Subject: Robot car for our school courses

We run robotics courses in secondary schools. We need a small two-wheeled robot car built around the Arduino Uno R3 (68.6 x 53.3 mm, headers at 2.54 mm pitch). We expect to take 5,000 a year, assembled and wired, at no more than EUR 25 each ex works without controller, range sensor and cells.

The complete car has to fit a 220 x 220 x 90 mm tray and weigh under 400 g with its cells. It carries 0.3 kg of pupils' own parts, drives at 0.5 m/s or more on a level floor, climbs a 1-in-12 ramp with that load, and turns on the spot in maze lanes 400 mm wide. Mats and cables call for 15 mm of clearance under the body. A charge must last 1.5 hours of normal lessons, indoors.

It looks ahead with an HC-SR04 sensor (45 x 20 mm, two 16 mm barrels 26 mm apart, four pins) and should see a wall from 50 mm to 2 m. It will also hit that wall at full speed, often, and neither car nor sensor may break.

Our schools own two-bay chargers for protected 14500 cells (14.4 x 52.5 mm), so the cells must come out without tools. One tap from above must stop the car. A jammed wheel must not burn anything out, and a USB cable must never drive the motors.

Schools hold spare drives and wheels of the common TT pattern, and ours must interchange with them: housing 22.5 x 18.8 mm, shaft 5.4 mm with 3.7 mm over the flats and 36.8 mm long, two M3 holes 17.5 mm apart and 20 mm from the shaft. Pupils open a loose drive on the bench, and we must be able to sell every piece inside it as a spare for years.

Pupils should be able to follow the wiring without dismantling the car, and to screw on their own parts with M3 screws in many places. We change that attachment pattern with each year's course.

**Design reasoning**

**What the load and the ramp ask of two wheels**

At the limits of the brief the car weighs 0.4 + 0.3 = 0.7 kg, or 6.9 N.

- Ramp: 6.9 x 0.083 = 0.57 N. Rolling at an assumed 5%: 0.34 N. Together 0.91 N.
- With wheels of 33 mm radius, each needs 0.91 / 2 x 0.033 = 0.015 N m. A small 6 V brushed motor behind 48.75:1 gives 0.02 N m lasting and 0.08 N m stalled.
- Speed: 9,750 / 48.75 = 200 rpm free, or 0.69 m/s. Rolling on the level takes 0.0057 N m a wheel, which leaves about 186 rpm, or 0.64 m/s.
- Wall: ½ x 0.7 x 0.69² = 0.17 J in each bump.

Clearance, not speed, sets the wheel size. The lowest point of the body hangs about 14.4 mm below the axle, so 15 mm of clearance needs a radius near 30 mm. I take 33 mm.

**Choosing the layout**

| Question | Chosen | Alternative | Why it loses |
|---|---|---|---|
| Driven wheels | two | four | Two more drives and wheels add 4 x 30 = 120 g and save a caster of about 40 g: 330 + 80 = 410 g, over the limit |
| Third support | swivelling caster | fixed slider | With half the weight on it at friction 0.3 it drags 1.0 N; with the ramp and the drive wheels' rolling that makes 1.8 N, and the motors last at 2 x 0.02 / 0.033 = 1.2 N |
| Chassis | one laser-cut sheet | moulded tray | A new pattern each year means a new tool |
| Cells | under the plate | on top | The only free fields of 60 x 33 mm are beside the controller, off centre, over a drive's tie and the slots for pupils' parts |
| Drives | own gearbox, bought motor | complete bought drive | Nobody guarantees its inner pieces as spares |
| Motor bridge | L298N | MOSFET bridge | The MOSFET wastes less, but the L298N's 1.4 V drop brings 7.4 V down to the motor's 6 V, and it bears 2 A against 1.2 A stall |

**A plate that is chassis, bumper and pegboard**

The plate is clear acrylic, 174 x 134 x 3 mm. Seventy slots, each 4 mm wide, take M3 screws and leads. The weakest section near mid-span, about 68 mm ahead of the axle, keeps some 36 mm of material. With all 6.9 N at the middle of the 112 mm span, the stress is 193 N mm / 54 mm³ = 3.6 MPa. With the caster swung forward the span is 126 mm and the stress 4.0 MPa. The ends of a 14 mm slot, with their 2 mm radius, raise that at most 1 + 2 x √(7 / 2) = 4.7 times, to 19 MPa. Acrylic breaks near 70 MPa.

The sensor's barrels stand about 1.7 mm ahead of the nose. Beds of soft silicone let them give way by that much, and then the plate's edge takes the knock. The sensor's plug hangs through a window whose 1 mm notch accepts it one way round only. The notch ends in 3 mm radii, because a knock stretches that edge.

**Gears that pupils can take apart**

Four meshes of module 0.5 give the ratio: 8:26, 9:36, 16:28 and 14:30. The first turns the drive through a right angle with a crown gear, so the motor lies lengthwise. All gears after the motor's pinion sit on two axes 11.25 mm apart. The second gear runs loose on the output shaft, which saves a pin.

The last mesh carries most: 0.08 N m / 7.5 mm = 10.7 N when stalled. On 2.4 mm of face that is 10.7 / (2.4 x 0.5 x 0.35) = 25 MPa, and a quarter of that at lasting torque. Acetal yields near 65 MPa.

The housing opens with two screws, and the motor's strap unsnaps. An acrylic bracket holds each drive by its two standard holes. Its tenon is cemented in the plate and sets the wheel's toe. Tape and a cable tie alone would let the drive creep and yaw.

**The caster**

An M8 stud carries a stamped fork between two rows of twelve 2.5 mm balls. The trail is 14 mm and the wheel 25 mm. The caster is short, so the plate leans 3 degrees nose down. A level plate would need about 5 mm more height there.

**Electrics for unsupervised hands**

- Two cells in series give 7.4 V. They pass a resettable fuse (1.5 A hold) and a toggle whose lever stands 14 mm behind the plate. A downward tap puts it off.
- A diode feeds the controller, so USB power can't reach motors or cells. Like the fuses, it belongs to the boards and isn't drawn.
- Each motor has its own resettable fuse, 0.5 A hold and 1 A trip when cold. A jammed motor takes about 0.9 A. The driver board must get a cut-out that switches off a bridge whose motor stays jammed; its threshold and delay have to be worked out and tested down to empty cells, and it adds to the price.
- The two supply plugs are of different keyed series, and cheeks in the holder keep a reversed cell off the plus contact.
- The controller's seven-way plug has a key, longer than its pins, that enters the gap between the headers. Alone, the key would let the plug go in turned round, with the cells' voltage on A0, and the fuse would let 1.5 x 7.0 = 10.5 W or more into a chip that pupils touch. So an acrylic tongue on the plug reaches 14.7 mm down, past the controller's edge and into a slot of the plate. Turned round, it lands on the board, and the 6 mm pins stop 14.7 - 6 - 8.5 = 0.2 mm above the sockets. That slot stays in every year's pattern.
- Leads end in screw terminals or plugs; only the motor tabs are soldered. The driver's supply leads pass the plate 29 mm from the swivel axis, and the caster wheel sweeps 27 mm. No lead crosses a turning joint.

**Pieces and how they are made**

| Pieces | Material | Process and what it asks |
|---|---|---|
| Plate, motor brackets, plug tongue | acrylic | laser cut from one 3 mm stock; flat shapes only |
| Gearbox halves, rims | ABS | injection moulded; draft and even walls; side slides on the rim |
| Motor pinion | PA6 | injection moulded; gives way to the knurl |
| Other gears, output shaft | acetal | injection moulded; low friction |
| Motor strap | PP | injection moulded; flexes over two hooks |
| Tyre | natural rubber | compression moulded; beads stretch 4% |
| Caster stud | steel C10C | cold headed, thread rolled, zinc plated |
| Fork, race cups | steel DC01 | stamped, zinc plated |
| Caster wheel | PA6 | turned from bar |
| Driver and battery boards | FR4 | etched, placed, soldered |
| Heat sink | aluminium 6063-T6 | sawn extrusion, tapped, anodised |

Ten thousand drives a year pay for small moulds. The large plate gets none, which serves the price and the yearly change.

Motors, controller, sensor, cells, holder, switch, terminals, plugs, balls, pins, rivet, ties and screws are bought.

**Assembly and service**

1. Build the gearboxes with grease, snap in the motors and screw on the brackets.
2. Cement the brackets into the plate over the tape, and draw the ties.
3. Fit the riveted caster and tighten its nut to 1 N m only, since acrylic cracks.
4. Screw on the battery board, stick down both other boards, and bed the sensor.
5. Glue the tongue to the seven-way plug, lead and plug the wires, snap in the cells with the switch off, then push on the wheels.

Cells snap out downward. Wheels should pull off with about 50 N, still to be tested. Changing a drive means pulling its wheel, freeing its leads, cutting its tie, undoing two screws and peeling the tape.

**Check against the brief**

| Target | Verdict |
|---|---|
| Tray 220 x 220 x 90 mm | met: 191 x 193 mm, about 80 mm high over the leads |
| Under 400 g | met by estimate: 330 g, and still met at a tenth more |
| 0.3 kg payload | met by calculation: 19 of 70 MPa in the plate, at the slot ends |
| 0.5 m/s | met by calculation at 7.4 V: 0.64 m/s. About 0.53 m/s with cells at 3.2 V is too close on an assumed rolling loss: measure it, and take a faster motor if it falls short |
| 1-in-12 ramp | met by calculation: 0.015 of 0.02 N m |
| 400 mm lanes | met: the nose sweeps a circle of about 318 mm |
| 15 mm clearance | met for the body: 18.6 mm, under the brackets; the caster's fork beside its wheel comes down to 8 mm |
| 1.5 hours | to be tested: 8.9 Wh / 4.5 W = 2.0 h, but only 1.2 Ah / 0.95 A = 1.3 h at full lasting torque; if lessons average more than 1.2 / 1.5 = 0.8 A, a MOSFET bridge must replace the L298N |
| Wall from 50 mm to 2 m | to be tested: the sensor reaches 20 mm to 4 m, but the lean points its axis at the floor about 1 m ahead; if the floor's echo hides the wall, the sensor must be bedded 3 degrees further back |
| Wall at full speed | to be tested, after working out the stress in the plate ahead of the sensor's window, which keeps 12.5 mm at the notch but only about 8 mm across the slots; if the nose can't bear it, it needs a rubber bumper |
| Cells out without tools | met |
| One-tap stop | met |
| Jammed wheel | not met: 0.9 A is below the cold trip current, so the fuse may open only once the board is warm, while 0.9² x 5 ohm = 4 W heats the motor |
| USB never drives motors | met: the diode blocks it |
| TT interchange | met on the sizes given |
| Drive opened by pupils | to be tested: the screws form their threads in ABS, which wear with use; should they strip, the bosses need metal inserts |
| Spare pieces | met for our mouldings; open for the motor, a bought unit, until its maker guarantees supply or a second source is found |
| Wiring visible | met, looking from above and below |
| M3 attachment, yearly change | met: slots, and a new cutting file |
| EUR 25 | not costed, and quotes for 5,000 a year must settle it before release; the untooled plate, brackets from the same sheet and adhesive pads serve it |

Weak spots:

- A fall from a table can crack the acrylic. The schools have yet to say whether the car must survive one.
- The bridge wastes 1.4 of 7.4 V.
- The controller gets 7.0 V at nominal cell voltage, the bottom of its range, and less as the cells run down. This stays open: the battery board needs a step-up converter that holds 7 V down to empty cells, and the model has none yet.

**A jammed motor and a misplaced plug can still overheat**

Set 7 x 2.54 = 17.8 mm too far forward, the controller's seven-way plug has its key beyond the header's end and the cells' voltage on A5. The tongue then lands on the plate, 12.1 mm below the tops of the sockets, and the pins still enter by 6 - (14.7 - 12.1) = 3.4 mm. A stop as high as the sockets must bar the key beside A5.

Neither this stop nor the motors' cut-out is in the model that follows, and the car can't be released without both.

design.py (build123d, millimetres) builds the pieces and their assembly, and ends with product, the parts list, where each made piece names the folder of its shop programs. Its other words: bodies: what moves as one, the first standing still; joins: how the copies of a body hold; joints: a tree, each at 0 in the pose drawn; flexible: thin and springy; stops: copies that meet at the end of a range; couples: gears, screws, belts and cables; rolls: how it runs on the floor; cables: drawn only; order: each copy with the way it comes from, and how far; show: about six seconds of the product at work; set: formed after fitting; along: threaded on before the wire is fixed; carries: the load of its use; yearly: how many are made in a year; spec: the ratings, loads, sizes and flows of such a product; drives: what moves each axis; tools: tool points with their payload. Part 1 of 3:

FILE: design.py
"""Two-wheeled Arduino robot car on a laser-cut acrylic chassis. +x is the rear, -y the robot's left."""

from math import acos, cos, pi, radians, sin, tan

from build123d import *
from build123d.topology import SkipClean


# Stance. Heights on the chassis count from the drive axle.
TYRE_R = 33
LEAN = 3  # nose down, on the short caster
DRIVE_Y = 57.5  # middle of each gearbox
WHEEL_Y = 83.5  # middle of each tread
LEFT, RIGHT = -1, 1
SPOKE_ANGLE = {LEFT: 42, RIGHT: -11}
DRAFT, PIN_DRAFT = 1, 0.6

# Plate
PLATE_T = 3
PLATE_REAR, PLATE_FRONT, PLATE_HALF = 18, -156, 67
PLATE_SHOULDER, PLATE_NECK, PLATE_NOSE = (-23, PLATE_HALF), (-116, 35), (-141.5, 45.5)
REAR_R, SHOULDER_R, NECK_R, NOSE_R = 1.5, 10, 32, 7
SLOT_W = 4
SLOTS = [  # x, y, length, angle; each stands on both sides
    (-148, 13.5, 13, 90), (-141.5, 29.5, 12, 90),
    *[(-123.5, y, 12, 45) for y in (8, 18, 28)],
    (-112, 29, 10, 90), (-112, 17, 7, 90), (-100.5, 27, 9, 105),
    (-86, 35, 14, 105), (-79.5, 37, 14, 105), (-74, 41, 10, 105), (-68, 43, 10, 105), (-61.5, 45, 10, 105), (-54.5, 45, 14, 105),
    (-80, 22, 12, 0), *[(x, 12, 14, 90) for x in (-67.5, -61, -54.5)],
    (-48, 28.5, 12, 90), (-48, 48.5, 13, 90),
    *[(-38.5, y, 14, 45) for y in (17, 29, 41, 53)],
    *[(-29, y, 10, 90) for y in (25.5, 39, 54)],  # the first takes the power plug's tongue, and stays from year to year
    *[(-19.5, y, 14, 135) for y in (17, 29, 41, 53)],
    (-3, 28, 9, 0), (1.5, 36, 9, 0), (10, 28, 8, 0),
    (-82.5, 14, 9, 0),  # air for the fuses under the driver
]
HOLE_D = 3.2  # M3 clearance
HOLES = [(-134.5, 31), (10, 48), (10, 62), (-7.5, 62)]
NECK_HOLE, NECK_HOLE_D = (-91.5, 22.5), 4.5
WINDOW_X, WINDOW_L, WINDOW_W, WINDOW_R = -136.5, 12, 42, 2
NOTCH_W, NOTCH_DEPTH, NOTCH_R = 17, 1, 3  # takes the sensor's plug one way round only; its ends run out round, since a knock on the nose stretches this edge
PORT_AT, PORT_D, PORT_BAR, PORT_ANGLE = (-63, 30), 15, 4, 120  # split round opening in each flank
STUD_HOLE = 8.4  # M8 clearance
TIE_X, TIE_HOLE_Y, TIE_HOLE_D = -7.5, 43.6, 4
TIE_W, TIE_T, TIE_HEAD = 2.5, 1, (4.7, 5, 3.6)
HARNESS_TIE_X, HARNESS_WEB = -78.2, (24, 30.7)  # round the web between two slots
TAPE_T, FOAM_T = 1, 2  # adhesive pads
MOTOR_TAPE, MOTOR_TAPE_X, FOAM_PAD = (28, 16), -8, (10, 20)
BRACKET_FRONT, BRACKET_REAR, BRACKET_R, BRACKET_EAR, BRACKET_BORE = -24.5, 8, 3, 4.5, 8  # inboard of each gearbox
TENON_X, TENON_L, TENON_PLAY, TENON_LEAD = 1, 9, 0.2, 0.5
M3_NUT = (3, 5.5, 2.4)  # thread, across flats, height

# Gearbox, to the sizes of the TT gearmotor. Its z is the output axis, from the joint of the halves toward the wheel.
CASE_REAR, CASE_FRONT, CASE_W, CASE_HALF, CASE_R, CASE_EDGE_R = 11.3, -25.6, 22.5, 9.4, 4, 0.5
CASE_WALL, CASE_FLOOR, CASE_FILLET = 1.3, 1.4, 0.4
CRADLE_END, CRADLE_R, CRADLE_FLAT, CRADLE_PLAY = -37.5, 11.2, 8.85, 0.05
LUG_END, LUG_W, LUG_T, LUG_HOLE_X, LUG_HOLE_D = 16.5, 5.4, 1.3, 13.8, 2.8
HOOK_X, HOOK_L, HOOK_LAND, HOOK_W, HOOK_H = -29, 3.5, 1.5, 6, 1.8
MOUNT_X, MOUNT_PITCH, MOUNT_D, MOUNT_BOSS = -20, 17.5, 3.1, 5.2
SCREW_X, SCREW_PITCH, SCREW_CLEAR, SCREW_PILOT, SCREW_BOSS = -23, 12, 1.8, 1.35, 4.6
SCREW_SINK_D, SCREW_SINK, SCREW_DEPTH = 3.4, 1.5, 7  # the heads lie below those of the mounting screws
DOWELS = [(8, 8), (-7, 9.3)]
DOWEL_D, DOWEL_H, DOWEL_PLAY, DOWEL_BOSS = 1.5, 2.5, 0.15, 3.5
PEG_D, PEG_H = 4, 2
PIN_X, PIN_D, PIN_L, PIN_Z, PIN_BOSS, PIN_SOCKET = -11.25, 2, 18, -8.5, 4.2, 0.5
PRESS, PIN_PRESS, SLIP, RUN = 0.05, 0.03, 0.1, 0.15  # interferences, slip fit and running play, on the diameter
SHAFT_D, SHAFT_FLATS, SHAFT_L, SHAFT_FLAT_L, SHAFT_BOSS = 5.4, 3.7, 36.8, 8, 7.6  # TT output shaft
SHAFT_CORE, SHAFT_CORE_L, SHAFT_COLLAR = 1.5, 17.5, 7.5
STRAP_TIP, STRAP_PAD, STRAP_T, STRAP_BEND_R, STRAP_HOLE = -26.3, 9, 1.2, 5, 3
STRAP_SPAN, STRAP_WIDTH = (18.3, 17.2), (14, 11.5, 9.5)  # inside, at tips and bend; at tips, arms and end

# Gear train, 48.75:1: teeth, profile shift, tip diameter and the two faces along z
MODULE, PRESSURE_ANGLE, BACKLASH = 0.5, 20, 0.1
MOTOR_PINION = (8, 0.25, 5.2, 0, 5)
CROWN_TEETH, CROWN_D, CROWN_FACE, CROWN_BACK, CROWN_ROOT, CROWN_TIP = 26, 14, 1, -4.2, -2.8, -1.6
CROWN_TOOTH_IN, CROWN_TOOTH_OUT = (0.9, 0.25), (1.2, 0.3)  # thickness at root and tip
CROWN_PINION = (9, 0.35, 5.6, CROWN_ROOT, 2.8)
SECOND_WHEEL, SECOND_PINION = (36, -0.35, 18.65, -1, 1), (16, 0.4, 9.3, 1, 4.9)
THIRD_WHEEL, THIRD_PINION = (28, 0.1, 15.1, 2.9, 4.5), (14, 0.4, 8.3, 4.5, 7.8)
OUTPUT_WHEEL = (30, 0.1, 16.1, 5.1, 7.5)
END_PLAY, CROWN_PLAY = 0.1, 0.05  # pushed back on its boss, the crown keeps a contact ratio of 1.2
PINION_X, PINION_END = -20.4, 0.8

# Size 130 motor, along its own z from the can's front
MOTOR_X = -25.75
MOTOR_D, MOTOR_FLATS, CAN_L, CAP_L, CAN_T = 20, 15, 19.5, 5.5, 0.6
BOSS_D, BOSS_H, TAIL_D, TAIL_H = 6, 1.6, 10, 2
ROTOR_SHAFT, ROTOR_FRONT, ROTOR_BACK = 2, 9.5, -28
KNURL_D, KNURL_ROOT, KNURL_L, KNURL_RIBS = 2.04, 1.9, 3.5, 10  # under the pinion
ROTOR_D, ROTOR_Z, ROTOR_L, AIR_GAP = 13, -14, 9, 0.4
BUSH_D, BUSH_L, BUSH_Z, SPRING_WIRE, SPRING_SPAN = 4.4, 1.8, (-0.6, -25.8), 0.5, 9
COMMUTATOR_D, BRUSH_T, BRUSH_PRESS = 4, 0.1, 0.3  # each leaf is drawn as far into the commutator as this bends it
TAB_Z, TAB_PITCH, TAB_OUT = -22.5, 12.4, 10.2

# Wheel, along its own z from the middle of the tread outward
WHEEL_W = 26
LIP_R, LIP_T = 25.5, 1.2
SEAT_R, RIB_R, RIB_Z = 24.2, 25.2, 9.2  # under the tyre
BARREL_R, MOUTH_R, LEDGE_R, LEDGE_Z, SPIDER_Z = 22.6, 23.1, 20.8, 8.6, 7
SPOKES, SPOKE_ROOT, SPOKE_TIP, SPOKE_Z, CROTCH_R = 5, 10, 6, (11.2, 9.6), 2.5
DISH_R, DISH_FLOOR_R, DISH_Z, CAP_R, CAP_Z, RIM_WALL = 8.3, 7.3, 8, 4.8, 10.8, 1.8
NUB_D, NUB_H, NUB_R = 1.4, 1, 6.1
HUB_D, HUB_BORE, HUB_GRIP, GRIP_RIB = 8.2, 5.5, 3.6, 0.8  # only four crush ribs and two lands grip the shaft: on and off with about 50 N
SPOKE_RIB, SPOKE_RIB_H, SPOKE_BLEND = 1.2, 5, 4  # each spoke's back runs flush into the ledge
RIM_FILLET, RIB_FILLET = 0.9, 0.75  # inside corners behind the face: between walls, and along the ribs' roots
SHOULDER, SHOULDER_Z, BULGE_R = 32.3, 10, 28.5
TYRE_WALL = 2.2
BEAD_R = 23.2  # as moulded, 4% under its seat
TREAD_PITCHES, TREAD_DEPTH, GROOVE_W, GROOVE_Z, GROOVE_SLANT, NOTCHES = 30, 0.7, 0.9, 3.8, 12, 3

# Caster, along its own z from the plate's underside
CASTER_X, TRAIL, CASTER_D, CASTER_W, CASTER_EDGE_R = -112, 14, 25, 13, 1.5
CASTER_HUB_D, CASTER_HUB_W, CASTER_BORE = 8, 15.4, 4.2
STUD_D, STUD_L, STUD_PITCH, STUD_BLANK = 8, 15, 1.25, 7.2  # M8
COLLAR_AF, COLLAR_H, NUT_H, NUT_ANGLE = 13, 3.5, 6.8, 25
KING_D, KING_TAIL, KING_HEAD, KING_HEAD_H = 8, 5, 7.5, 1.2
BALL_D, BALLS, RACE_R, RACE_PLAY, SWIVEL_PLAY = 2.5, 12, 5.5, 0.02, 0.3
CUP_T, CUP_DEPTH, CUP_BEND, CUP_PLAY = 0.6, 2.1, 1.3, 0.2
FORK_T, FORK_BEND, FORK_GAP, FORK_HOLE = 1.2, 1, 16, 8.3
FORK_NOSE, FORK_NOSE_W, FORK_NOSE_R, FORK_FRONT, FORK_KNEE, FORK_EYE = -8, 12, 2, -5, 5, 4.5
RIVET_D, RIVET_HEAD, RIVET_HEAD_H, RIVET_BORE, RIVET_HOLE = 4, 7, 1.2, 2.8, 4.2

# Driver board, about its middle
PCB_T, PITCH, POST, POST_GRIP, TAIL = 1.6, 2.54, 0.64, 0.03, 1.5  # tails are clipped after soldering
DRIVER_X, DRIVER_SIZE, DRIVER_HOLES = -82.5, 43, 37
DRIVER_PADS = [(16, 0), (-8.5, -2)]
LEAD_HOLE, TERMINAL_HOLE = 1, 1.3
CHIP_X, CHIP_ROWS, CHIP_BACK = 3.9, 5.08, 13.5  # Multiwatt 15: front pins, to the rear pins, back of the tab
CHIP_W, CHIP_T, CHIP_TAB, CHIP_Z, CHIP_BODY_H, CHIP_H, CHIP_SCREW_Z = 20, 4.5, 1.6, 3.7, 10.7, 17.5, 18
SINK_W, SINK_H, SINK_FRONT, SINK_REAR, SINK_WEB, SINK_FIN, SINK_FINS = 23, 25, 6.5, 21.5, 2.5, 1.1, 6
SINK_THREAD = 4.5  # the web is thicker behind the screw
TERMINAL_PITCH, TERMINAL_D, TERMINAL_H, TERMINAL_LINE, OUTPUT_X, SUPPLY_Y = 5, 7.6, 10, 17.7, -7.5, 8.1
TERMINAL_MOUTH_Z = 3.1
HEADER_X, HEADER_Y, HEADER_H, POST_H = -19, -7.95, 2.5, 6
PIN_STRIP = (PITCH, HEADER_H, POST, POST_H)  # pitch, body, post and its free length
FINE_PITCH, FINE_H, FINE_POST, FINE_POST_H, FINE_HOLE = 2, 2, 0.5, 4, 0.8  # 2.00 mm header series
FINE_STRIP = (FINE_PITCH, FINE_H, FINE_POST, FINE_POST_H)
REGULATOR_JUMPER = (-11.2, 10, -90, 2)  # it carries the cells' voltage, so it is of the fine series, which a two-way lead for the enable headers doesn't fit
CAPACITORS, CAPACITOR_D, CAPACITOR_H = [(-4, 7, -90), (-11.7, HEADER_Y, 0)], 8, 10

# Arduino Uno R3, from the corner by its power jack
UNO_X, UNO_L, UNO_W = 17, 68.6, 53.3
UNO_OUTLINE = [(0, 0), (66, 0), (66, 2.5), (UNO_L, 5.1), (UNO_L, 37.8), (66, 40.4), (66, 51.8), (64.5, UNO_W), (0, UNO_W)]
UNO_HOLES = [(14, 2.5), (15.2, 50.8), (66, 7.6), (66, 35.6)]
POWER_V, DIGITAL_V, SOCKET_H = 2.54, 50.8, 8.5
UNO_HEADERS = [(27.94, POWER_V, 8), (50.8, POWER_V, 6), (18.8, DIGITAL_V, 10), (45.72, DIGITAL_V, 8)]  # first pin, pins
UNO_PINS = {"5V": (0, 4), "GND": (0, 5), "GND2": (0, 6), "VIN": (0, 7), "A0": (1, 0), "A1": (1, 1), "D7": (3, 0), "D6": (3, 1), "D5": (3, 2), "D4": (3, 3)}
UNO_USB, UNO_JACK, UNO_DIP, UNO_RESET, UNO_CRYSTAL = (1.8, 38.1), (-1.8, 7.6), (46.4, 16.4), (6.3, 49.3), (18.9, 26.2)
UNO_CANS, UNO_ICSP = [(18.3, 9.1), (25.4, 9.1)], [(64.9, 27.9, 0), (18.2, 46.2, 90)]
UNO_CHIPS = [(19.9, 34.5, 5, 5, 1), (7.6, 17.4, 3.5, 6.5, 1.7), (22, 3.2, 4.3, 2.6, 2.1), (14.5, 19, 3, 3, 1), (24, 18, 2.9, 1.6, 1.1), (14.5, 14.8, 2.9, 1.6, 1.1)]
UNO_CHIP_PARTS = [(27.9, 42), (27.9, 36.5), (27.9, 34.3), (58.8, 36.5), (41, 24.5), (37, 24.5), (27.5, 30.5), (27.5, 28), (27.5, 25), (13.5, 31), (13.5, 34), (13.5, 37), (13.5, 40), (5, 26.5), (5, 29), (20, 40), (23.5, 40), (19, 21.5), (23, 21.5), (61.5, 40)]
UNO_TAILS = [(4, 32.1), (4, 44.1), (6.7, 36.85), (6.7, 39.35), (8.7, 36.85), (8.7, 39.35), (5.9, 7.6), (11.7, 7.6), (8.9, 3), (16.5, 26.2), (21.3, 26.2)]  # USB, jack, crystal
UNO_FOAM = [(5.5, 20, 0), (23, 14, 0), (28, 33, 90), (51, 28, 90)]  # on bare board between the tails

# HC-SR04 range sensor
SENSOR_X, SENSOR_W, SENSOR_H = -143.2, 45, 20  # back of its board
SENSOR_HOLES, SENSOR_HOLE_D = (41, 16.5), 2
BARREL_D, BARREL_L, BARREL_PITCH, MESH_D = 16, 12, 26, 13
SENSOR_CHIPS = [(-18, 10, 3.9, 8.7), (0, 11.5, 8.7, 3.9), (17.5, 10.5, 8.7, 3.9)]
SENSOR_PIN_L = 6.5
SENSOR_PINS = ("VCC", "TRIG", "ECHO", "GND")  # from the robot's right
SENSOR_BED = (10, 4.2, 9)  # clear elastic adhesive under each barrel
BED_KEY_X, BED_KEY_W, BED_HEAD = -148, 8, (10, 1, 7)  # it fills the slot below, and spreads under the plate

# Battery board, hung under the plate with its parts downward; its y points to the robot's left
SUPPLY_FRONT, SUPPLY_HALF, SUPPLY_R = -78, 19, 2
SUPPLY_SCREWS, SPACER_D, SPACER_H = [(-74, 13), (3, 9)], 6, 3
CELL_D, CELL_L, CELL_PITCH, CELL_PLAY, BUTTON_D, BUTTON_H = 14.4, 52.5, 15, 0.2, 5, 1  # protected 14500 cell; its bay takes the 14.5 of IEC 60086
HOLDER, HOLDER_X, HOLDER_WALL, HOLDER_FLOOR, HOLDER_PIN_X, HOLDER_HOLE = (59.7, 33, 16.5), -39.5, 2, 1.9, 27.2, 3.3  # two AA bays
FINGER_L, FINGER_T, FINGER_BARB = 16, 1, 0.6
CONTACT_W, CONTACT_T, CONTACT_PRESS = 5, 0.4, 0.3
SUNK_HEAD_D, SUNK_HEAD_H = 5.6, 1.3  # DIN 965 M3
SWITCH, SWITCH_X, SWITCH_BUSH, SWITCH_BORE, SWITCH_LEG = (8.6, 5.1, 8.1), 17, (4.8, 5.6), 3, 1.5  # sub-miniature toggle
LEVER_BALL, LEVER_ROOT, LEVER_TIP, LEVER_L, LEVER_PIVOT, SWITCH_THROW = 3.4, 2, 2.6, 11.5, 3.5, 25
DRIVER_SOCKET = (-4.75, (7.4, 7, 6.1), 2.5, 9.2, POST, LEAD_HOLE)  # JST XH: x, housing, pitch, pins behind the mouth, post, hole
LOGIC_SOCKET = (11, (4.5, 4, 3.7), 1.5, 4.6, 0.5, 0.7)  # JST ZH
SOCKET_WALL, PLUG_PROUD = 0.6, 2.3

# Harness
PLUG_H, PLUG_PIN_L, PLUG_KEY = 14, 6, (1.8, 2, 6.2)  # crimp housings at 2.54 pitch; the key is longer than the pins
TONGUE_X, TONGUE_W, TONGUE_TOP, TONGUE_STEP, TONGUE_TIP, TONGUE_PLAY = 0.28, 2, 12, -7.5, -14.7, 0.4  # over the middle of its slot in the plate
SENSOR_PLUG, SENSOR_PLUG_FACE = (4.85, 10.8, 12.7), 1.45  # polarised KK housing; its contacts lie near the plain face
POWER_WIRE, LOGIC_WIRE, SIGNAL_WIRE, WIRE_GAP = 1.4, 1, 0.9, 0.2

PLATE_Z = CASE_W / 2 + TAPE_T
PLATE_TOP = PLATE_Z + PLATE_T
BOARD_Z = PLATE_TOP + FOAM_T
SENSOR_PIN_X = SENSOR_X + PITCH / 2
BRACKET_Y = DRIVE_Y - CASE_HALF - PLATE_T / 2
CELL_Z = HOLDER_FLOOR + (CELL_D + CELL_PLAY) / 2
BAY_END = HOLDER[0] / 2 - HOLDER_WALL
SWITCH_PINS = [(SWITCH_X - SWITCH[0] - SWITCH_LEG - k * PITCH, 0) for k in range(3)]
SWITCH_FEET = [(SWITCH_X - SWITCH_LEG, side * PITCH) for side in (LEFT, RIGHT)]
POWER_WAYS = ("5V", "GND", "GND2", "VIN", None, "A0", "A1")  # the empty way carries a key, which enters the gap between the headers
SIGNAL_WAYS = ("D7", "D6", "D5", "D4")
CROWN_TOP = -(COLLAR_H + CUP_T + BALL_D + RACE_PLAY)
LOWER_RACE = CROWN_TOP - FORK_T - BALL_D - SWIVEL_PLAY
CASTER_AXLE_Z = (CASTER_D / 2 - TYRE_R - (CASTER_X + TRAIL) * sin(radians(LEAN))) / cos(radians(LEAN)) - PLATE_Z
FORK_DROP = CROWN_TOP - CASTER_AXLE_Z
FORK_LEG = [(FORK_FRONT, -FORK_KNEE, 3), (TRAIL - 3.5, -FORK_DROP - FORK_EYE, FORK_EYE), (TRAIL + FORK_EYE, -FORK_DROP - FORK_EYE, FORK_EYE)]
STRAP_END = MOTOR_X - CAN_L - CAP_L - TAIL_H
HUB_END = DRIVE_Y + SHAFT_L / 2 - SHAFT_FLAT_L - WHEEL_Y
CHIP_PINS = [(CHIP_X + CHIP_ROWS * (k % 2), (7 - k) * PITCH / 2) for k in range(15)]
TERMINALS = {"right": (OUTPUT_X, TERMINAL_LINE, 180, 2), "left": (OUTPUT_X, -TERMINAL_LINE, 0, 2), "supply": (-TERMINAL_LINE, SUPPLY_Y, -90, 3)}
INPUT_HEADER = (HEADER_X, HEADER_Y, -90, 4)
ENABLE_JUMPERS = [(HEADER_X + PITCH / 2, HEADER_Y + 2.5 * PITCH, 0, 2), (HEADER_X + PITCH / 2, HEADER_Y - 2.5 * PITCH, 0, 2)]

UP = (Align.CENTER, Align.CENTER, Align.MIN)
DOWN = (Align.CENTER, Align.CENTER, Align.MAX)


def both_sides(points):
    return [(x, side * y) for x, y in points for side in (LEFT, RIGHT)]


def pins_of(part, pitch):
    """The pins of a terminal or header on the driver board."""
    x, y, angle, count = part
    steps = [(k - (count - 1) / 2) * pitch for k in range(count)]
    return [(x + step * cos(radians(angle)), y + step * sin(radians(angle))) for step in steps]


def outline(corners, plane=Plane.XY):
    """A closed outline through (x, y) or (x, y, radius)."""
    with BuildSketch() as shape:
        with BuildLine():
            Polyline(*[corner[:2] for corner in corners], close=True)
        make_face()
        for x, y, *radius in corners:
            if radius:
                fillet(shape.vertices().sort_by_distance((x, y, 0))[0], radius[0])
    return plane * shape.sketch


# ---------------------------------------------------------------- chassis


def make_plate():
    with BuildPart() as plate:
        with BuildSketch() as shape:
            with BuildLine():
                side = Polyline((PLATE_REAR, PLATE_HALF), PLATE_SHOULDER, PLATE_NECK, PLATE_NOSE)
                mirror(side, Plane.XZ)
                Line(*both_sides([(PLATE_REAR, PLATE_HALF)]))
                ThreePointArc(PLATE_NOSE, (PLATE_FRONT, 0), (PLATE_NOSE[0], -PLATE_NOSE[1]))
            make_face()
            for x, radius in ((PLATE_REAR, REAR_R), (PLATE_SHOULDER[0], SHOULDER_R), (PLATE_NECK[0], NECK_R), (PLATE_NOSE[0], NOSE_R)):
                fillet(shape.vertices().filter_by_position(Axis.X, x - 0.01, x + 0.01), radius)
        extrude(amount=PLATE_T)
        with BuildSketch():
            for side in (LEFT, RIGHT):
                with Locations(Location((PORT_AT[0], side * PORT_AT[1]), side * PORT_ANGLE)):
                    Circle(PORT_D / 2)
                    Rectangle(PORT_D + 1, PORT_BAR, mode=Mode.SUBTRACT)
                for x, y, length, angle in SLOTS:
                    with Locations((x, side * y)):
                        SlotOverall(length, SLOT_W, rotation=side * angle)
            with Locations(*both_sides(HOLES + SUPPLY_SCREWS)):
                Circle(HOLE_D / 2)
            with Locations(*both_sides([NECK_HOLE])):
                Circle(NECK_HOLE_D / 2)
            with Locations(*both_sides([(TENON_X, BRACKET_Y)])):
                Rectangle(TENON_L + TENON_PLAY, PLATE_T + TENON_PLAY)
            with Locations(*both_sides([(TIE_X, TIE_HOLE_Y)])):
                Circle(TIE_HOLE_D / 2)
            with Locations((WINDOW_X, 0)):
                RectangleRounded(WINDOW_L, WINDOW_W, WINDOW_R)
                RectangleRounded(WINDOW_L / 2 + NOTCH_DEPTH, NOTCH_W, NOTCH_R, align=(Align.MAX, Align.CENTER))
            with Locations((CASTER_X, 0)):
                Circle(STUD_HOLE / 2)
        extrude(amount=PLATE_T, mode=Mode.SUBTRACT)
    return plate.part


def make_pad(size, thickness):
    with BuildPart() as pad:
        Box(*size, thickness, align=UP)
    return pad.part


def make_motor_bracket():
    """Its tenon is cemented in the plate, and two M3 screws hold the gearbox on it; y is up from the axle."""
    low, ear = -CASE_W / 2, -MOUNT_PITCH / 2 - BRACKET_EAR
    tenon = [(TENON_L / 2, PLATE_Z), (TENON_L / 2, PLATE_TOP - TENON_LEAD), (TENON_L / 2 - TENON_LEAD, PLATE_TOP)]
    edge = [(BRACKET_FRONT, PLATE_Z), (BRACKET_FRONT, ear, BRACKET_R), (MOUNT_X + BRACKET_EAR, ear, BRACKET_R), (MOUNT_X + BRACKET_EAR + low - ear, low),
            (BRACKET_REAR, low, BRACKET_R), (BRACKET_REAR, PLATE_Z), *[(TENON_X + x, y) for x, y in tenon], *[(TENON_X - x, y) for x, y in tenon[::-1]]]
    with BuildPart() as bracket:
        extrude(outline(edge), amount=PLATE_T, dir=(0, 0, 1))
        Hole(BRACKET_BORE / 2)
        with Locations(*both_sides([(MOUNT_X, MOUNT_PITCH / 2)])):
            Hole(HOLE_D / 2)
    return bracket.part


def tie_loop(span, low, high):
    """Drawn tight round a width and two heights, with its head on top."""
    with BuildPart() as tie:
        with BuildSketch(Plane.YZ):
            with Locations((0, (low + high) / 2)):
                RectangleRounded(span + 2 * TIE_T, high - low + 2 * TIE_T, TIE_T)
                Rectangle(span, high - low, mode=Mode.SUBTRACT)
        extrude(amount=TIE_W / 2, both=True)
        with Locations((0, (TIE_HEAD[1] - span) / 4, high)):
            Box(*TIE_HEAD, align=UP)
        fillet(tie.edges().group_by(Axis.Z)[-1], 0.8)
    return tie.part


def make_cable_tie():
    """Round gearbox, bracket and the plate's edge."""
    return tie_loop(PLATE_HALF - BRACKET_Y + PLATE_T / 2, -CASE_W / 2, PLATE_TOP)


def make_harness_tie():
    """It holds the supply leads under the plate and the sensor's on top; z = 0 is the plate's underside, and z points down."""
    return tie_loop(HARNESS_WEB[1] - HARNESS_WEB[0], -PLATE_T - SIGNAL_WIRE - WIRE_GAP, POWER_WIRE + WIRE_GAP)


# ---------------------------------------------------------------- gearbox


def motor_section(diameter, flats, plane=Plane.XY):
    with BuildSketch() as section:
        Circle(diameter / 2)
        Rectangle(diameter + 1, flats, mode=Mode.INTERSECT)
    return plane * section.sketch


def case_outline(inset):
    rear, front, half = CASE_REAR - inset, CASE_FRONT + inset, CASE_W / 2 - inset
    return outline([(front, -half), (rear, -half, CASE_R - inset), (rear, half, CASE_R - inset), (front, half)])


def cradle_prism(diameter, flats, start, end):
    """The upper half of a motor's section between two drafted ends."""
    with BuildPart() as prism:
        extrude(motor_section(diameter, flats, Plane.YZ.offset(end)), amount=start - end)
        extrude(outline([(end, -CASE_W), (start, -CASE_W), (start, CASE_W), (end, CASE_W)]), amount=CASE_HALF, taper=DRAFT, mode=Mode.INTERSECT)
    return prism.part


def cored_hole(diameter, depth=CASE_HALF):
    """From the joint face, narrowing to its size at the far end."""
    Cone(diameter / 2 + depth * tan(radians(PIN_DRAFT)), diameter / 2, depth, align=UP, mode=Mode.SUBTRACT)


def case_half():
    """What base and cover share: shell, cradle, strap hook, lug and bosses."""
    depth = CASE_HALF - CASE_FLOOR
    with BuildPart() as pocket:
        extrude(case_outline(CASE_WALL), amount=depth, taper=DRAFT)
        fillet(pocket.edges().group_by(Axis.Z)[-1], CASE_FILLET)
        for places, diameter in (([(MOUNT_X, MOUNT_PITCH / 2)], MOUNT_BOSS), ([(SCREW_X, SCREW_PITCH / 2)], SCREW_BOSS), (DOWELS, DOWEL_BOSS)):
            with Locations(*both_sides(places)):
                Cone(diameter / 2, diameter / 2 + depth * tan(radians(DRAFT)), depth, align=UP, mode=Mode.SUBTRACT)
    with BuildPart() as half:
        extrude(case_outline(0), amount=CASE_HALF, taper=DRAFT)
        fillet(half.edges().group_by(Axis.Z)[-1], CASE_EDGE_R)
        add(cradle_prism(2 * CRADLE_R, 2 * CRADLE_FLAT, CASE_FRONT + 0.8, CRADLE_END))
        add(cradle_prism(MOTOR_D + 2 * CRADLE_PLAY, MOTOR_FLATS + 2 * CRADLE_PLAY, CASE_FRONT, CRADLE_END - 1), mode=Mode.SUBTRACT)
        hook = [(HOOK_X, CRADLE_FLAT), (HOOK_X, CRADLE_FLAT + HOOK_H), (HOOK_X - HOOK_LAND, CRADLE_FLAT + HOOK_H), (HOOK_X - HOOK_L, CRADLE_FLAT)]
        extrude(outline(hook, Plane.XZ), amount=HOOK_W / 2, both=True)
        extrude(outline([(CASE_REAR - 1, -LUG_W / 2), (LUG_END, -LUG_W / 2, 1), (LUG_END, LUG_W / 2, 1), (CASE_REAR - 1, LUG_W / 2)]), amount=LUG_T)
        add(pocket.solids().filter_by(lambda room: room.volume > 5), mode=Mode.SUBTRACT)
        with Locations(Location((CASE_FRONT, 0, 0), (0, 90, 0))):
            Cylinder(BOSS_D / 2 + CRADLE_PLAY / 2, 3 * CASE_WALL, mode=Mode.SUBTRACT)
        with Locations(*both_sides([(MOUNT_X, MOUNT_PITCH / 2)])):
            cored_hole(MOUNT_D)
        with Locations((LUG_HOLE_X, 0)):
            Hole(LUG_HOLE_D / 2)
    return half.part


def make_gearbox_base():
    """The inboard half, with the bosses that the gears stand on."""
    floor = CASE_HALF - CASE_FLOOR
    with BuildPart() as base:
        add(case_half())
        for x, diameter, top in ((0, SHAFT_BOSS, END_PLAY - SECOND_WHEEL[3]), (PIN_X, PIN_BOSS, CROWN_PLAY - CROWN_BACK)):
            with Locations((x, 0, top)):
                Cone(diameter / 2, diameter / 2 + (floor - top) * tan(radians(DRAFT)), floor - top, align=UP)
        with Locations(*both_sides(DOWELS)):
            Cylinder(DOWEL_D / 2, DOWEL_H, align=DOWN)
        chamfer(base.edges().group_by(Axis.Z)[0], 0.3)
        cored_hole(SHAFT_D + RUN)
        with Locations((PIN_X, 0, -PIN_Z)):
            Cylinder((PIN_D - PIN_PRESS) / 2, floor, align=DOWN, mode=Mode.SUBTRACT)
        with Locations(*both_sides([(SCREW_X, SCREW_PITCH / 2)])):
            cored_hole(SCREW_PILOT, SCREW_DEPTH)
            Cone(SCREW_CLEAR / 2, SCREW_PILOT / 2, 0.5, align=UP, mode=Mode.SUBTRACT)
    return base.part


def make_gearbox_cover():
    """The half toward the wheel, with the locating peg."""
    with BuildPart() as cover:
        add(case_half())
        with Locations((PIN_X, 0, CASE_HALF)):
            Cylinder(PEG_D / 2, PEG_H, align=UP)
        fillet(cover.edges().group_by(Axis.Z)[-1], CASE_EDGE_R)
        Hole((SHAFT_D + RUN) / 2)
        with Locations((PIN_X, 0, CASE_HALF - CASE_FLOOR)):
            Cylinder((PIN_D + SLIP) / 2, CASE_FLOOR + PIN_SOCKET, align=UP, mode=Mode.SUBTRACT)
            Cone(PIN_D / 2 + 0.3, PIN_D / 2, 0.3, align=UP, mode=Mode.SUBTRACT)
        with Locations(*both_sides(DOWELS)):
            Cylinder((DOWEL_D + DOWEL_PLAY) / 2, DOWEL_H + 0.5, align=UP, mode=Mode.SUBTRACT)
        with Locations(*both_sides([(SCREW_X, SCREW_PITCH / 2)])):
            cored_hole(SCREW_CLEAR)
            with Locations((0, 0, CASE_HALF)):
                Cylinder(SCREW_SINK_D / 2, SCREW_SINK, align=DOWN, mode=Mode.SUBTRACT)
    return cover.part


def strap_profile(out):
    tip, bend = STRAP_SPAN[0] / 2 + out, STRAP_SPAN[1] / 2 - 0.1 + out
    return outline([(STRAP_TIP, -tip), (STRAP_TIP, tip), (STRAP_END - out, bend, STRAP_BEND_R + out), (STRAP_END - out, -bend, STRAP_BEND_R + out)], Plane.XZ)


def strap_plan():
    tip, arm, end = (width / 2 for width in STRAP_WIDTH)
    edge = [(STRAP_TIP, tip), (STRAP_TIP - STRAP_PAD, tip - 0.5, 1), (STRAP_TIP - STRAP_PAD - 2, arm, 1), (STRAP_END - 2, end)]
    return outline([*edge, *[(x, -y, *radius) for x, y, *radius in edge[::-1]]])


def make_motor_strap():
    with BuildPart() as strap:
        extrude(strap_profile(STRAP_T), amount=CASE_W / 2, both=True)
        extrude(strap_profile(0), amount=CASE_W / 2, both=True, mode=Mode.SUBTRACT)
        extrude(strap_plan(), amount=CASE_W, both=True, mode=Mode.INTERSECT)
        with Locations((HOOK_X + 0.02, 0, 0)):
            Box(HOOK_L + 0.5, HOOK_W + 0.6, 2 * CASE_W, align=(Align.MAX, Align.CENTER, Align.CENTER), mode=Mode.SUBTRACT)
        with Locations(Location((STRAP_END, 0, 0), (0, 90, 0))):
            Cylinder(STRAP_HOLE / 2, 4 * STRAP_T, mode=Mode.SUBTRACT)
    return strap.part


def teeth(gear):
    """An involute wheel's section on its lower face, with a tooth on +x."""
    count, shift, tip_d, low, _ = gear
    alpha = radians(PRESSURE_ANGLE)
    pitch_r = MODULE * count / 2
    base_r, root_r, tip_r = pitch_r * cos(alpha), pitch_r + MODULE * (shift - 1.25), tip_d / 2
    thickness = MODULE * (pi / 2 + 2 * shift * tan(alpha)) - BACKLASH / 2

    def flank(tooth, side, radius):
        roll = acos(min(1, base_r / radius))
        angle = 2 * pi * tooth / count + side * (thickness / (2 * pitch_r) + tan(alpha) - alpha - tan(roll) + roll)
        return radius * cos(angle), radius * sin(angle)

    radii = (root_r, (root_r + tip_r) / 2, tip_r)
    edges = []
    for k in range(count):
        edges += [
            Edge.make_three_point_arc(*[flank(k, -1, r) for r in radii]),
            Edge.make_line(flank(k, -1, tip_r), flank(k, 1, tip_r)),
            Edge.make_three_point_arc(*[flank(k, 1, r) for r in radii[::-1]]),
            Edge.make_line(flank(k, 1, root_r), flank(k + 1, -1, root_r)),
        ]
    return Plane.XY.offset(low) * Face(Wire(edges))


def face_width(gear):
    return gear[4] - gear[3]


def make_motor_pinion():
    with BuildPart() as pinion:
        extrude(teeth(MOTOR_PINION), amount=face_width(MOTOR_PINION))
        Cylinder((ROTOR_SHAFT - PRESS) / 2, face_width(MOTOR_PINION) - PINION_END, align=UP, mode=Mode.SUBTRACT)
        Cone(ROTOR_SHAFT / 2 + 0.15, ROTOR_SHAFT / 2 - 0.1, 0.4, align=UP, mode=Mode.SUBTRACT)
    return pinion.part


def make_crown_gear():
    ends = ((CROWN_D / 2 - CROWN_FACE, CROWN_TOOTH_IN), (CROWN_D / 2, CROWN_TOOTH_OUT))
    with BuildPart() as tooth:
        loft([outline([(-root / 2, CROWN_ROOT), (root / 2, CROWN_ROOT), (tip / 2, CROWN_TIP), (-tip / 2, CROWN_TIP)], Plane.YZ.offset(r)) for r, (root, tip) in ends])
    with BuildPart() as crown:
        with Locations((0, 0, CROWN_BACK)):
            Cylinder(CROWN_D / 2 + 0.05, CROWN_ROOT - CROWN_BACK, align=UP)
        with PolarLocations(0, CROWN_TEETH):
            add(tooth.part)
        extrude(teeth(CROWN_PINION), amount=face_width(CROWN_PINION))
        Hole((PIN_D + RUN) / 2)
    return crown.part


def compound_gear(wheel, pinion, bore):
    with BuildPart() as gear:
        extrude(teeth(wheel), amount=face_width(wheel))
        extrude(teeth(pinion), amount=face_width(pinion))
        Hole(bore / 2)
    return gear.part


def make_second_gear():
    return compound_gear(SECOND_WHEEL, SECOND_PINION, SHAFT_D + RUN)


def make_third_gear():
    return compound_gear(THIRD_WHEEL, THIRD_PINION, PIN_D + RUN)


def make_output_shaft():
    with BuildPart() as shaft:
        extrude(motor_section(SHAFT_D, SHAFT_FLATS), amount=SHAFT_L / 2, both=True)
        chamfer(shaft.edges().group_by(Axis.Z)[0] + shaft.edges().group_by(Axis.Z)[-1], 0.3)
        Cylinder(SHAFT_D / 2, SHAFT_L - 2 * SHAFT_FLAT_L)
        extrude(teeth(OUTPUT_WHEEL), amount=face_width(OUTPUT_WHEEL))
        with Locations((0, 0, OUTPUT_WHEEL[4])):
            Cylinder(SHAFT_COLLAR / 2, THIRD_PINION[4] - OUTPUT_WHEEL[4], align=UP)
        with Locations((0, 0, -SHAFT_L / 2), Location((0, 0, SHAFT_L / 2), (180, 0, 0))):
            cored_hole(SHAFT_CORE, SHAFT_CORE_L)
    return shaft.part


def make_gear_pin():
    with BuildPart() as pin:
        Cylinder(PIN_D / 2, PIN_L, align=UP)
        chamfer(pin.edges().filter_by(GeomType.CIRCLE), 0.2)
    return pin.part


def pan_screw(diameter, length, head, head_h, point):
    with BuildPart() as screw:
        Cylinder(head / 2, head_h, align=UP)
        fillet(screw.edges().sort_by(Axis.Z)[-1], head_h / 2)
        Cylinder(diameter / 2, length, align=DOWN)
        chamfer(screw.edges().sort_by(Axis.Z)[0], point)
        with Locations((0, 0, head_h)):
            for angle in (0, 90):
                Box(head / 2, head / 8, head_h, rotation=(0, 0, angle), mode=Mode.SUBTRACT)
    return screw.part


def make_case_screw():
    return pan_screw(1.7, 14, 3.2, 1.4, 0.6)


def make_bracket_screw():
    return pan_screw(3, 25, 5.6, 2.4, 0.35)


def make_sink_screw():
    return pan_screw(3, 6, 5.6, 2.4, 0.35)


def hex_nut(thread, flats, height):
    corner = flats / 2 / cos(pi / 6)
    with BuildPart() as nut:
        Cylinder(corner + 0.1, height, align=UP)
        chamfer(nut.edges().filter_by(GeomType.CIRCLE), corner + 0.15 - flats / 2)
        with BuildSketch():
            RegularPolygon(flats / 2, 6, major_radius=False)
            Circle(thread / 2, mode=Mode.SUBTRACT)
        extrude(amount=height, mode=Mode.INTERSECT)
    return nut.part


def make_small_nut():
    return hex_nut(*M3_NUT)


# ---------------------------------------------------------------- motor


def make_motor_can():
    with BuildPart() as can:
        extrude(motor_section(MOTOR_D, MOTOR_FLATS), amount=-CAN_L)
        fillet(can.edges().group_by(Axis.Z)[-1], 0.8)
        extrude(motor_section(MOTOR_D - 2 * CAN_T, MOTOR_FLATS - 2 * CAN_T, Plane.XY.offset(-CAN_T)), amount=-CAN_L, mode=Mode.SUBTRACT)
        Cylinder(BOSS_D / 2, BOSS_H, align=UP)
        bush_seat(BUSH_Z[0])
    return can.part


def bush_seat(z):
    with Locations((0, 0, z)):
        Hole(ROTOR_SHAFT / 2 + 0.2)
        Cylinder(BUSH_D / 2, BUSH_L, align=UP, mode=Mode.SUBTRACT)


def make_motor_bushes():
    with BuildPart() as bushes:
        with Locations(*[(0, 0, z) for z in BUSH_Z]):
            Cylinder(BUSH_D / 2, BUSH_L, align=UP)
        Hole(ROTOR_SHAFT / 2 + 0.02)
    return bushes.part


def make_magnet_spring():
    """A U of wire along one flat, which bears on both magnets' edges."""
    half, top, wire = SPRING_SPAN / 2, ROTOR_Z + ROTOR_L + 1.2, SPRING_WIRE
    loop = [(-half - wire, ROTOR_Z), (-half - wire, top, 1), (half + wire, top, 1), (half + wire, ROTOR_Z),
            (half, ROTOR_Z), (half, top - wire, 1 - wire), (-half, top - wire, 1 - wire), (-half, ROTOR_Z)]
    with BuildPart() as spring:
        extrude(outline(loop, Plane.XZ.offset((1 - ROTOR_D) / 2)), amount=wire, dir=(0, 1, 0))
    return spring.part


def make_motor_magnets():
    with BuildPart() as magnets:
        with BuildSketch(Plane.XY.offset(ROTOR_Z - 1.5)):
            Circle(MOTOR_D / 2 - CAN_T)
            Rectangle(MOTOR_D, ROTOR_D - 1, mode=Mode.INTERSECT)
            Circle(ROTOR_D / 2 + AIR_GAP, mode=Mode.SUBTRACT)
        extrude(amount=ROTOR_L + 3)
    return magnets.part


def make_motor_cap():
    with BuildPart() as cap:
        extrude(motor_section(MOTOR_D, MOTOR_FLATS, Plane.XY.offset(-CAN_L)), amount=-CAP_L)
        fillet(cap.edges().group_by(Axis.Z)[0], 2)
        with Locations((0, 0, -CAN_L - CAP_L)):
            Cylinder(TAIL_D / 2, TAIL_H, align=DOWN)
        fillet(cap.edges().group_by(Axis.Z)[0], 1.5)
        with Locations((0, 0, -CAN_L)):
            Cylinder(ROTOR_D / 2, CAP_L - 1, align=DOWN, mode=Mode.SUBTRACT)
        bush_seat(BUSH_Z[1])
        add(make_motor_brushes(), mode=Mode.SUBTRACT)
    return cap.part


def make_motor_brushes():
    """Two leaves on the commutator, which end as solder tabs on the -y flat."""
    half, face = TAB_PITCH / 2, COMMUTATOR_D / 2 - BRUSH_PRESS
    leaf = [(face, 1), (face + BRUSH_T, 1), (face + BRUSH_T, -2), (half + 0.15, -5.65), (half + 0.15, -TAB_OUT), (half - 0.15, -TAB_OUT), (half - 0.15, -5.55), (face, -2.05)]
    with BuildPart() as brushes:
        extrude(outline(leaf, Plane.XY.offset(TAB_Z)), amount=1.1, both=True)
        mirror(about=Plane.YZ)
    return brushes.part


def make_motor_rotor():
    with BuildPart() as rotor:
        with BuildSketch(Plane.XY.offset(ROTOR_Z)):
            Circle(ROTOR_D / 2)
            Circle(ROTOR_D / 2 - 1, mode=Mode.SUBTRACT)
            with PolarLocations(ROTOR_D / 2, 3, start_angle=60):
                Rectangle(4, 2, mode=Mode.SUBTRACT)
            with PolarLocations(ROTOR_D / 4 - 0.3, 3):
                Rectangle(ROTOR_D / 2 - 0.6, 2)
            Circle(2)
        extrude(amount=ROTOR_L)
        with Locations((0, 0, ROTOR_BACK)):
            Cylinder(ROTOR_SHAFT / 2, ROTOR_FRONT - ROTOR_BACK - KNURL_L, align=UP)
        knurl = [((KNURL_ROOT if k % 2 else KNURL_D) / 2, pi * k / KNURL_RIBS) for k in range(2 * KNURL_RIBS)]
        extrude(outline([(radius * cos(angle), radius * sin(angle)) for radius, angle in knurl], Plane.XY.offset(ROTOR_FRONT)), amount=KNURL_L, dir=(0, 0, -1))
        with Locations((0, 0, 1.1 - CAN_L - CAP_L)):
            Cylinder(COMMUTATOR_D / 2, 5, align=UP)
        with Locations((0, 0, -CAN_T - 0.1)):
            Cylinder(1.8, 1.5, align=DOWN)  # thrust collar
    return rotor.part


def make_motor_windings():
    with BuildPart() as coils:
        for angle in (0, 120, 240):
            with BuildSketch(Plane.YZ.rotated((0, 0, angle)).offset(2.2)):
                with Locations((0, ROTOR_Z + ROTOR_L / 2)):
                    RectangleRounded(5.4, ROTOR_L + 4, 1.7)
                    Rectangle(2, ROTOR_L, mode=Mode.SUBTRACT)
            extrude(amount=2.5)
    return coils.part


# ---------------------------------------------------------------- wheel


def rim_window():
    """The opening between the spoke on +x and the next one."""
    step = 2 * pi / SPOKES
    root = (SPOKE_ROOT / 2 / tan(step / 2) + 1, SPOKE_ROOT / 2 + tan(step / 2))
    reach = BARREL_R + 4
    tip = (reach, SPOKE_TIP / 2 + (SPOKE_TIP / 2 - root[1]) * (reach - BARREL_R) / (BARREL_R - root[0]))
    far = (1.3 * reach * cos(step / 2), 1.3 * reach * sin(step / 2))
    next_tip = (tip[0] * cos(step) + tip[1] * sin(step), tip[0] * sin(step) - tip[1] * cos(step))
    return outline([(*root, CROTCH_R), tip, far, next_tip])


def make_rim():
    side, lip = WHEEL_W / 2, WHEEL_W / 2 - LIP_T
    flange = [(SEAT_R, RIB_Z - 1.3), (RIB_R, RIB_Z - 1.1), (RIB_R, RIB_Z - 0.1), (SEAT_R, RIB_Z), (SEAT_R, lip), (LIP_R, lip + 0.05), (LIP_R, side, 0.4)]
    barrel = [*flange, (MOUTH_R, side, 0.4), (BARREL_R, LEDGE_Z), (LEDGE_R, LEDGE_Z), (LEDGE_R, SPIDER_Z), (BARREL_R - 0.2, SPIDER_Z, RIM_FILLET), (MOUTH_R - 0.1, -side),
              (LIP_R, -side), *[(r, -z) for r, z in flange[-2::-1]]]
    hub_top = HUB_D / 2 + (DISH_Z - HUB_END) * tan(radians(DRAFT / 2))
    spider = [(0, HUB_END), (HUB_D / 2, HUB_END), (hub_top + 0.05, DISH_Z - RIM_WALL, RIM_FILLET), (DISH_R + 0.4, DISH_Z - RIM_WALL, RIM_FILLET + RIM_WALL / 2), (DISH_R + 1.6, SPOKE_Z[0] - 2.6, RIM_FILLET),
              (LEDGE_R - 0.5, SPIDER_Z, SPOKE_BLEND), (BARREL_R + 0.5, SPIDER_Z), (BARREL_R + 0.5, SPOKE_Z[1]), (DISH_R, SPOKE_Z[0], 0.6), (DISH_FLOOR_R, DISH_Z), (CAP_R + 0.1, DISH_Z), (CAP_R, CAP_Z, 0.8), (0, CAP_Z)]
    rib = [(DISH_R - 4.5, SPIDER_Z - SPOKE_RIB_H), (BARREL_R + 0.5, SPIDER_Z - SPOKE_RIB_H / 2), (BARREL_R + 0.5, SPIDER_Z + 1), (DISH_R + 1, SPOKE_Z[0] - 2), (DISH_R + 0.5, SPIDER_Z), (DISH_R - 4.5, SPIDER_Z)]
    with BuildPart() as spoke_rib:
        extrude(outline(rib, Plane.XZ), amount=SPOKE_RIB, both=True)
        lean = (SPOKE_RIB_H + 4) * tan(radians(DRAFT))
        section = [(-SPOKE_RIB / 2, SPIDER_Z - SPOKE_RIB_H), (SPOKE_RIB / 2, SPIDER_Z - SPOKE_RIB_H), (SPOKE_RIB / 2 + lean, SPIDER_Z + 4), (-SPOKE_RIB / 2 - lean, SPIDER_Z + 4)]
        extrude(outline(section, Plane.YZ), amount=LIP_R, both=True, mode=Mode.INTERSECT)
    with BuildPart() as window:
        extrude(rim_window(), amount=side, dir=(0, 0, 1))
    with BuildPart() as socket:
        depth = SHAFT_FLAT_L + 0.5
        flat, mouth = SHAFT_FLATS / 2, SHAFT_FLATS / 2 + depth * tan(radians(PIN_DRAFT))
        extrude(outline([(-mouth, HUB_END), (mouth, HUB_END), (flat, HUB_END + depth), (-flat, HUB_END + depth)], Plane.YZ), amount=SHAFT_D, both=True)
        Cylinder(HUB_BORE / 2, 2 * WHEEL_W, mode=Mode.INTERSECT)
    with BuildPart() as rim:
        revolve(outline(spider, Plane.XZ), Axis.Z)
        with PolarLocations(0, SPOKES):
            add(window.part, mode=Mode.SUBTRACT)
            add(spoke_rib.part)
        revolve(outline(barrel, Plane.XZ), Axis.Z)
        rib_flanks = rim.faces().filter_by(GeomType.PLANE).filter_by(lambda face: abs(face.normal_at().Z + sin(radians(DRAFT))) < 0.001)
        fillet([root for flank in rib_flanks for root in flank.edges().sort_by(SortBy.LENGTH)[:-1]], RIB_FILLET)  # along hub, spoke and barrel; the longest edge is the crest
        with Locations((0, 0, DISH_Z)), PolarLocations(NUB_R, SPOKES):
            Cylinder(NUB_D / 2, NUB_H, align=UP)
        add(socket.part, mode=Mode.SUBTRACT)
        chamfer([edge for edge in rim.edges().group_by(Axis.Z)[0] if edge.length < 2 * HUB_D], 0.3)
        with Locations((0, 0, HUB_END + 1)), GridLocations(SHAFT_FLATS / 2, HUB_GRIP + GRIP_RIB, 2, 2):
            Cylinder(GRIP_RIB / 2, SHAFT_FLAT_L, align=UP)
        with BuildSketch(Plane.XY.offset(HUB_END + 1)):
            Rectangle(HUB_BORE + GRIP_RIB, GRIP_RIB)
            Circle((SHAFT_D - PRESS) / 2, mode=Mode.SUBTRACT)  # two narrow lands centre the shaft
        extrude(amount=SHAFT_FLAT_L)
        with Locations((0, 0, HUB_END + SHAFT_FLAT_L)):
            Cone(HUB_GRIP / 2, HUB_GRIP / 2 - 0.2, CAP_Z - RIM_WALL - HUB_END - SHAFT_FLAT_L, align=UP, mode=Mode.SUBTRACT)
    return rim.part


def tyre_section(under):
    """The carcass out to a depth under the tread, closed to the axis."""
    side, lip = WHEEL_W / 2, WHEEL_W / 2 - LIP_T
    with BuildSketch() as section:
        with BuildLine():
            crown = ThreePointArc((SHOULDER - under, -SHOULDER_Z), (TYRE_R - under, 0), (SHOULDER - under, SHOULDER_Z))
            shoulder = TangentArc(crown @ 1, (SHOULDER - 1.9 - under / 3, side - 0.5 - under), tangent=crown % 1)
            wall = ThreePointArc(shoulder @ 1, (BULGE_R, side - under), (LIP_R + 0.1, side - 0.4 - under))
            bead = Polyline(wall @ 1, (LIP_R + 0.1, lip - under), (0, lip - under), (0, 0))
            mirror([shoulder, wall, bead], Plane.XZ)
        make_face()
    return Plane.XZ * section.sketch


def tread_grooves():
    """One pitch of the tread on one side, seen from outside: a sipe, a long and a hooked groove, and shoulder notches."""
    step = 2 * pi * (SHOULDER - 1.5) / TREAD_PITCHES
    with BuildSketch() as grooves:
        with Locations((-step / 4, GROOVE_Z / 2)):
            Rectangle(GROOVE_W, GROOVE_Z, rotation=GROOVE_SLANT)
        with Locations((-step / 4, (GROOVE_Z + WHEEL_W / 2) / 2 - 1)):
            Rectangle(GROOVE_W, WHEEL_W / 2 - GROOVE_Z - 2, rotation=-GROOVE_SLANT)
        with Locations((step / 4 + 0.3, SHOULDER_Z - 1.2)):
            Rectangle(GROOVE_W, 4.4, rotation=-GROOVE_SLANT)
        with Locations((step / 4 - 0.3, SHOULDER_Z - 3.4)):
            Rectangle(2.2, GROOVE_W)
        with Locations((0, SHOULDER_Z + 2.3)), GridLocations(step / NOTCHES, 0, NOTCHES, 1):
            Rectangle(GROOVE_W, 1.6)
    return Plane.YZ.offset(SHOULDER - 1.7) * grooves.sketch

def tyre_room():
    """The air inside the tyre and the bore between its beads."""
    side, lip = WHEEL_W / 2 - TYRE_WALL, WHEEL_W / 2
    half = [(TYRE_R - TYRE_WALL - 0.3, 0), (SHOULDER - TYRE_WALL, side, 2), (RIB_R + 1.2, side), (RIB_R + 0.2, RIB_Z + 0.05), (BEAD_R, RIB_Z + 0.05), (BEAD_R, lip), (0, lip)]
    return outline([*half, *[(r, -z, *radius) for r, z, *radius in half[:0:-1]]], Plane.XZ)


def tyre_pitch():
    """The tyre over one pitch of its tread, from +x on."""
    step = 360 / TREAD_PITCHES
    with BuildPart() as cutter:
        extrude(tread_grooves(), amount=4, dir=(1, 0, 0))
        revolve(tyre_section(TREAD_DEPTH - 0.1), Axis.Z, mode=Mode.SUBTRACT)
    with BuildPart() as pitch:
        revolve(tyre_section(0), Axis.Z, step)
        revolve(tyre_room(), Axis.Z, mode=Mode.SUBTRACT)
        with BuildSketch(Plane.XZ):
            with Locations(*[(TYRE_R - TREAD_DEPTH - abs(z) / 25, z) for z in (-GROOVE_Z, 0, GROOVE_Z)]):
                Rectangle(2, GROOVE_W, align=(Align.MIN, Align.CENTER))
        revolve(axis=Axis.Z, mode=Mode.SUBTRACT)
        with PolarLocations(0, 1, step / 2), Locations(Location(), Location((0, 0, 0), (180, 0, 0))):
            add(cutter.part, mode=Mode.SUBTRACT)
    return pitch.part


def all_round(pitch, count=TREAD_PITCHES):
    first, *others = [pitch.solid().rotate(Axis.Z, k * 360 / TREAD_PITCHES) for k in range(count)]
    with SkipClean():
        return first.fuse(*others, glue=True)


def make_tyre():
    with BuildPart() as tyre:
        add(all_round(tyre_pitch()), clean=False)
    return tyre.part


# ---------------------------------------------------------------- caster


def caster_stud(tail):
    """The stud with a given end under its king pin."""
    top = [(0, STUD_L), (STUD_D / 2 - 0.8, STUD_L), (STUD_D / 2, STUD_L - 0.8), (STUD_D / 2, STUD_PITCH), (STUD_BLANK / 2, STUD_PITCH), (STUD_BLANK / 2, 0)]
    king = [(KING_D / 2, -COLLAR_H), (KING_D / 2, LOWER_RACE), (KING_TAIL / 2, LOWER_RACE)]
    with BuildPart() as stud:
        revolve(outline([*top, *king, *tail], Plane.XZ), Axis.Z)
        with BuildSketch():
            RegularPolygon(COLLAR_AF / 2, 6, major_radius=False)
        extrude(amount=-COLLAR_H)
    return stud.part


def make_caster_stud():
    seat = LOWER_RACE - CUP_T
    return caster_stud([(KING_TAIL / 2, seat), (KING_HEAD / 2, seat), (KING_HEAD / 2, seat - KING_HEAD_H, 0.6), (0, seat - KING_HEAD_H)])


def race_cup(hole):
    """Its floor's inner face is z = 0."""
    inner = RACE_R + CUP_BEND
    section = [(hole / 2, 0), (inner, 0, CUP_BEND), (inner, CUP_DEPTH), (inner + CUP_T, CUP_DEPTH), (inner + CUP_T, -CUP_T, CUP_BEND + CUP_T), (hole / 2, -CUP_T)]
    with BuildPart() as cup:
        revolve(outline(section, Plane.XZ), Axis.Z)
    return cup.part


def make_upper_race():
    return race_cup(KING_D + CUP_PLAY)


def make_lower_race():
    return race_cup(KING_TAIL + CUP_PLAY)


def make_ball():
    with BuildPart() as ball:
        Sphere(BALL_D / 2)
    return ball.part


def make_caster_fork():
    """Its crown's top is z = 0."""
    inner, outer, rear = FORK_GAP / 2, FORK_GAP / 2 + FORK_T, TRAIL + FORK_EYE
    low, nose = -FORK_DROP - FORK_EYE, FORK_NOSE_W / 2
    channel = [(-outer, low), (-outer, 0, FORK_BEND + FORK_T), (outer, 0, FORK_BEND + FORK_T), (outer, low), (inner, low), (inner, -FORK_T, FORK_BEND), (-inner, -FORK_T, FORK_BEND), (-inner, low)]
    with BuildPart() as fork:
        extrude(outline(channel, Plane.YZ.offset(FORK_FRONT)), amount=rear - FORK_FRONT, dir=(1, 0, 0))
        extrude(outline([(FORK_FRONT, 1), *FORK_LEG, (rear, 1)], Plane.XZ), amount=outer, both=True, mode=Mode.INTERSECT)
        extrude(outline([(FORK_FRONT, nose), (FORK_NOSE, nose - FORK_NOSE_R, FORK_NOSE_R), (FORK_NOSE, FORK_NOSE_R - nose, FORK_NOSE_R), (FORK_FRONT, -nose)]), amount=FORK_T, dir=(0, 0, -1))
        Hole(FORK_HOLE / 2)
        with Locations(Location((TRAIL, 0, -FORK_DROP), (90, 0, 0))):
            Hole(RIVET_HOLE / 2)
    return fork.part


def make_caster_wheel():
    half = [(CASTER_BORE / 2, CASTER_HUB_W / 2), (CASTER_HUB_D / 2, CASTER_HUB_W / 2), ((CASTER_HUB_D + CASTER_HUB_W - CASTER_W) / 2, CASTER_W / 2), (CASTER_D / 2, CASTER_W / 2, CASTER_EDGE_R)]
    with BuildPart() as wheel:
        revolve(outline([*half, *[(r, -z, *radius) for r, z, *radius in half[::-1]]], Plane.XZ), Axis.Z)
    return wheel.part


def make_caster_rivet():
    """As set: an oval head at +z, the rolled end at -z."""
    grip = FORK_GAP / 2 + FORK_T
    section = [(0, grip + RIVET_HEAD_H), (RIVET_HEAD / 2, grip + RIVET_HEAD_H, 0.9), (RIVET_HEAD / 2, grip), (RIVET_D / 2, grip), (RIVET_D / 2, -grip), (RIVET_HEAD / 2, -grip),
               (RIVET_HEAD / 2, -grip - 1, 0.8), (RIVET_BORE / 2, -grip - 1, 0.9), (RIVET_BORE / 2, 0.5 - grip), (0, 1.2 - grip)]
    with BuildPart() as rivet:
        revolve(outline(section, Plane.XZ), Axis.Z)
    return rivet.part


def make_caster_nut():
    return hex_nut(STUD_D, COLLAR_AF, NUT_H)
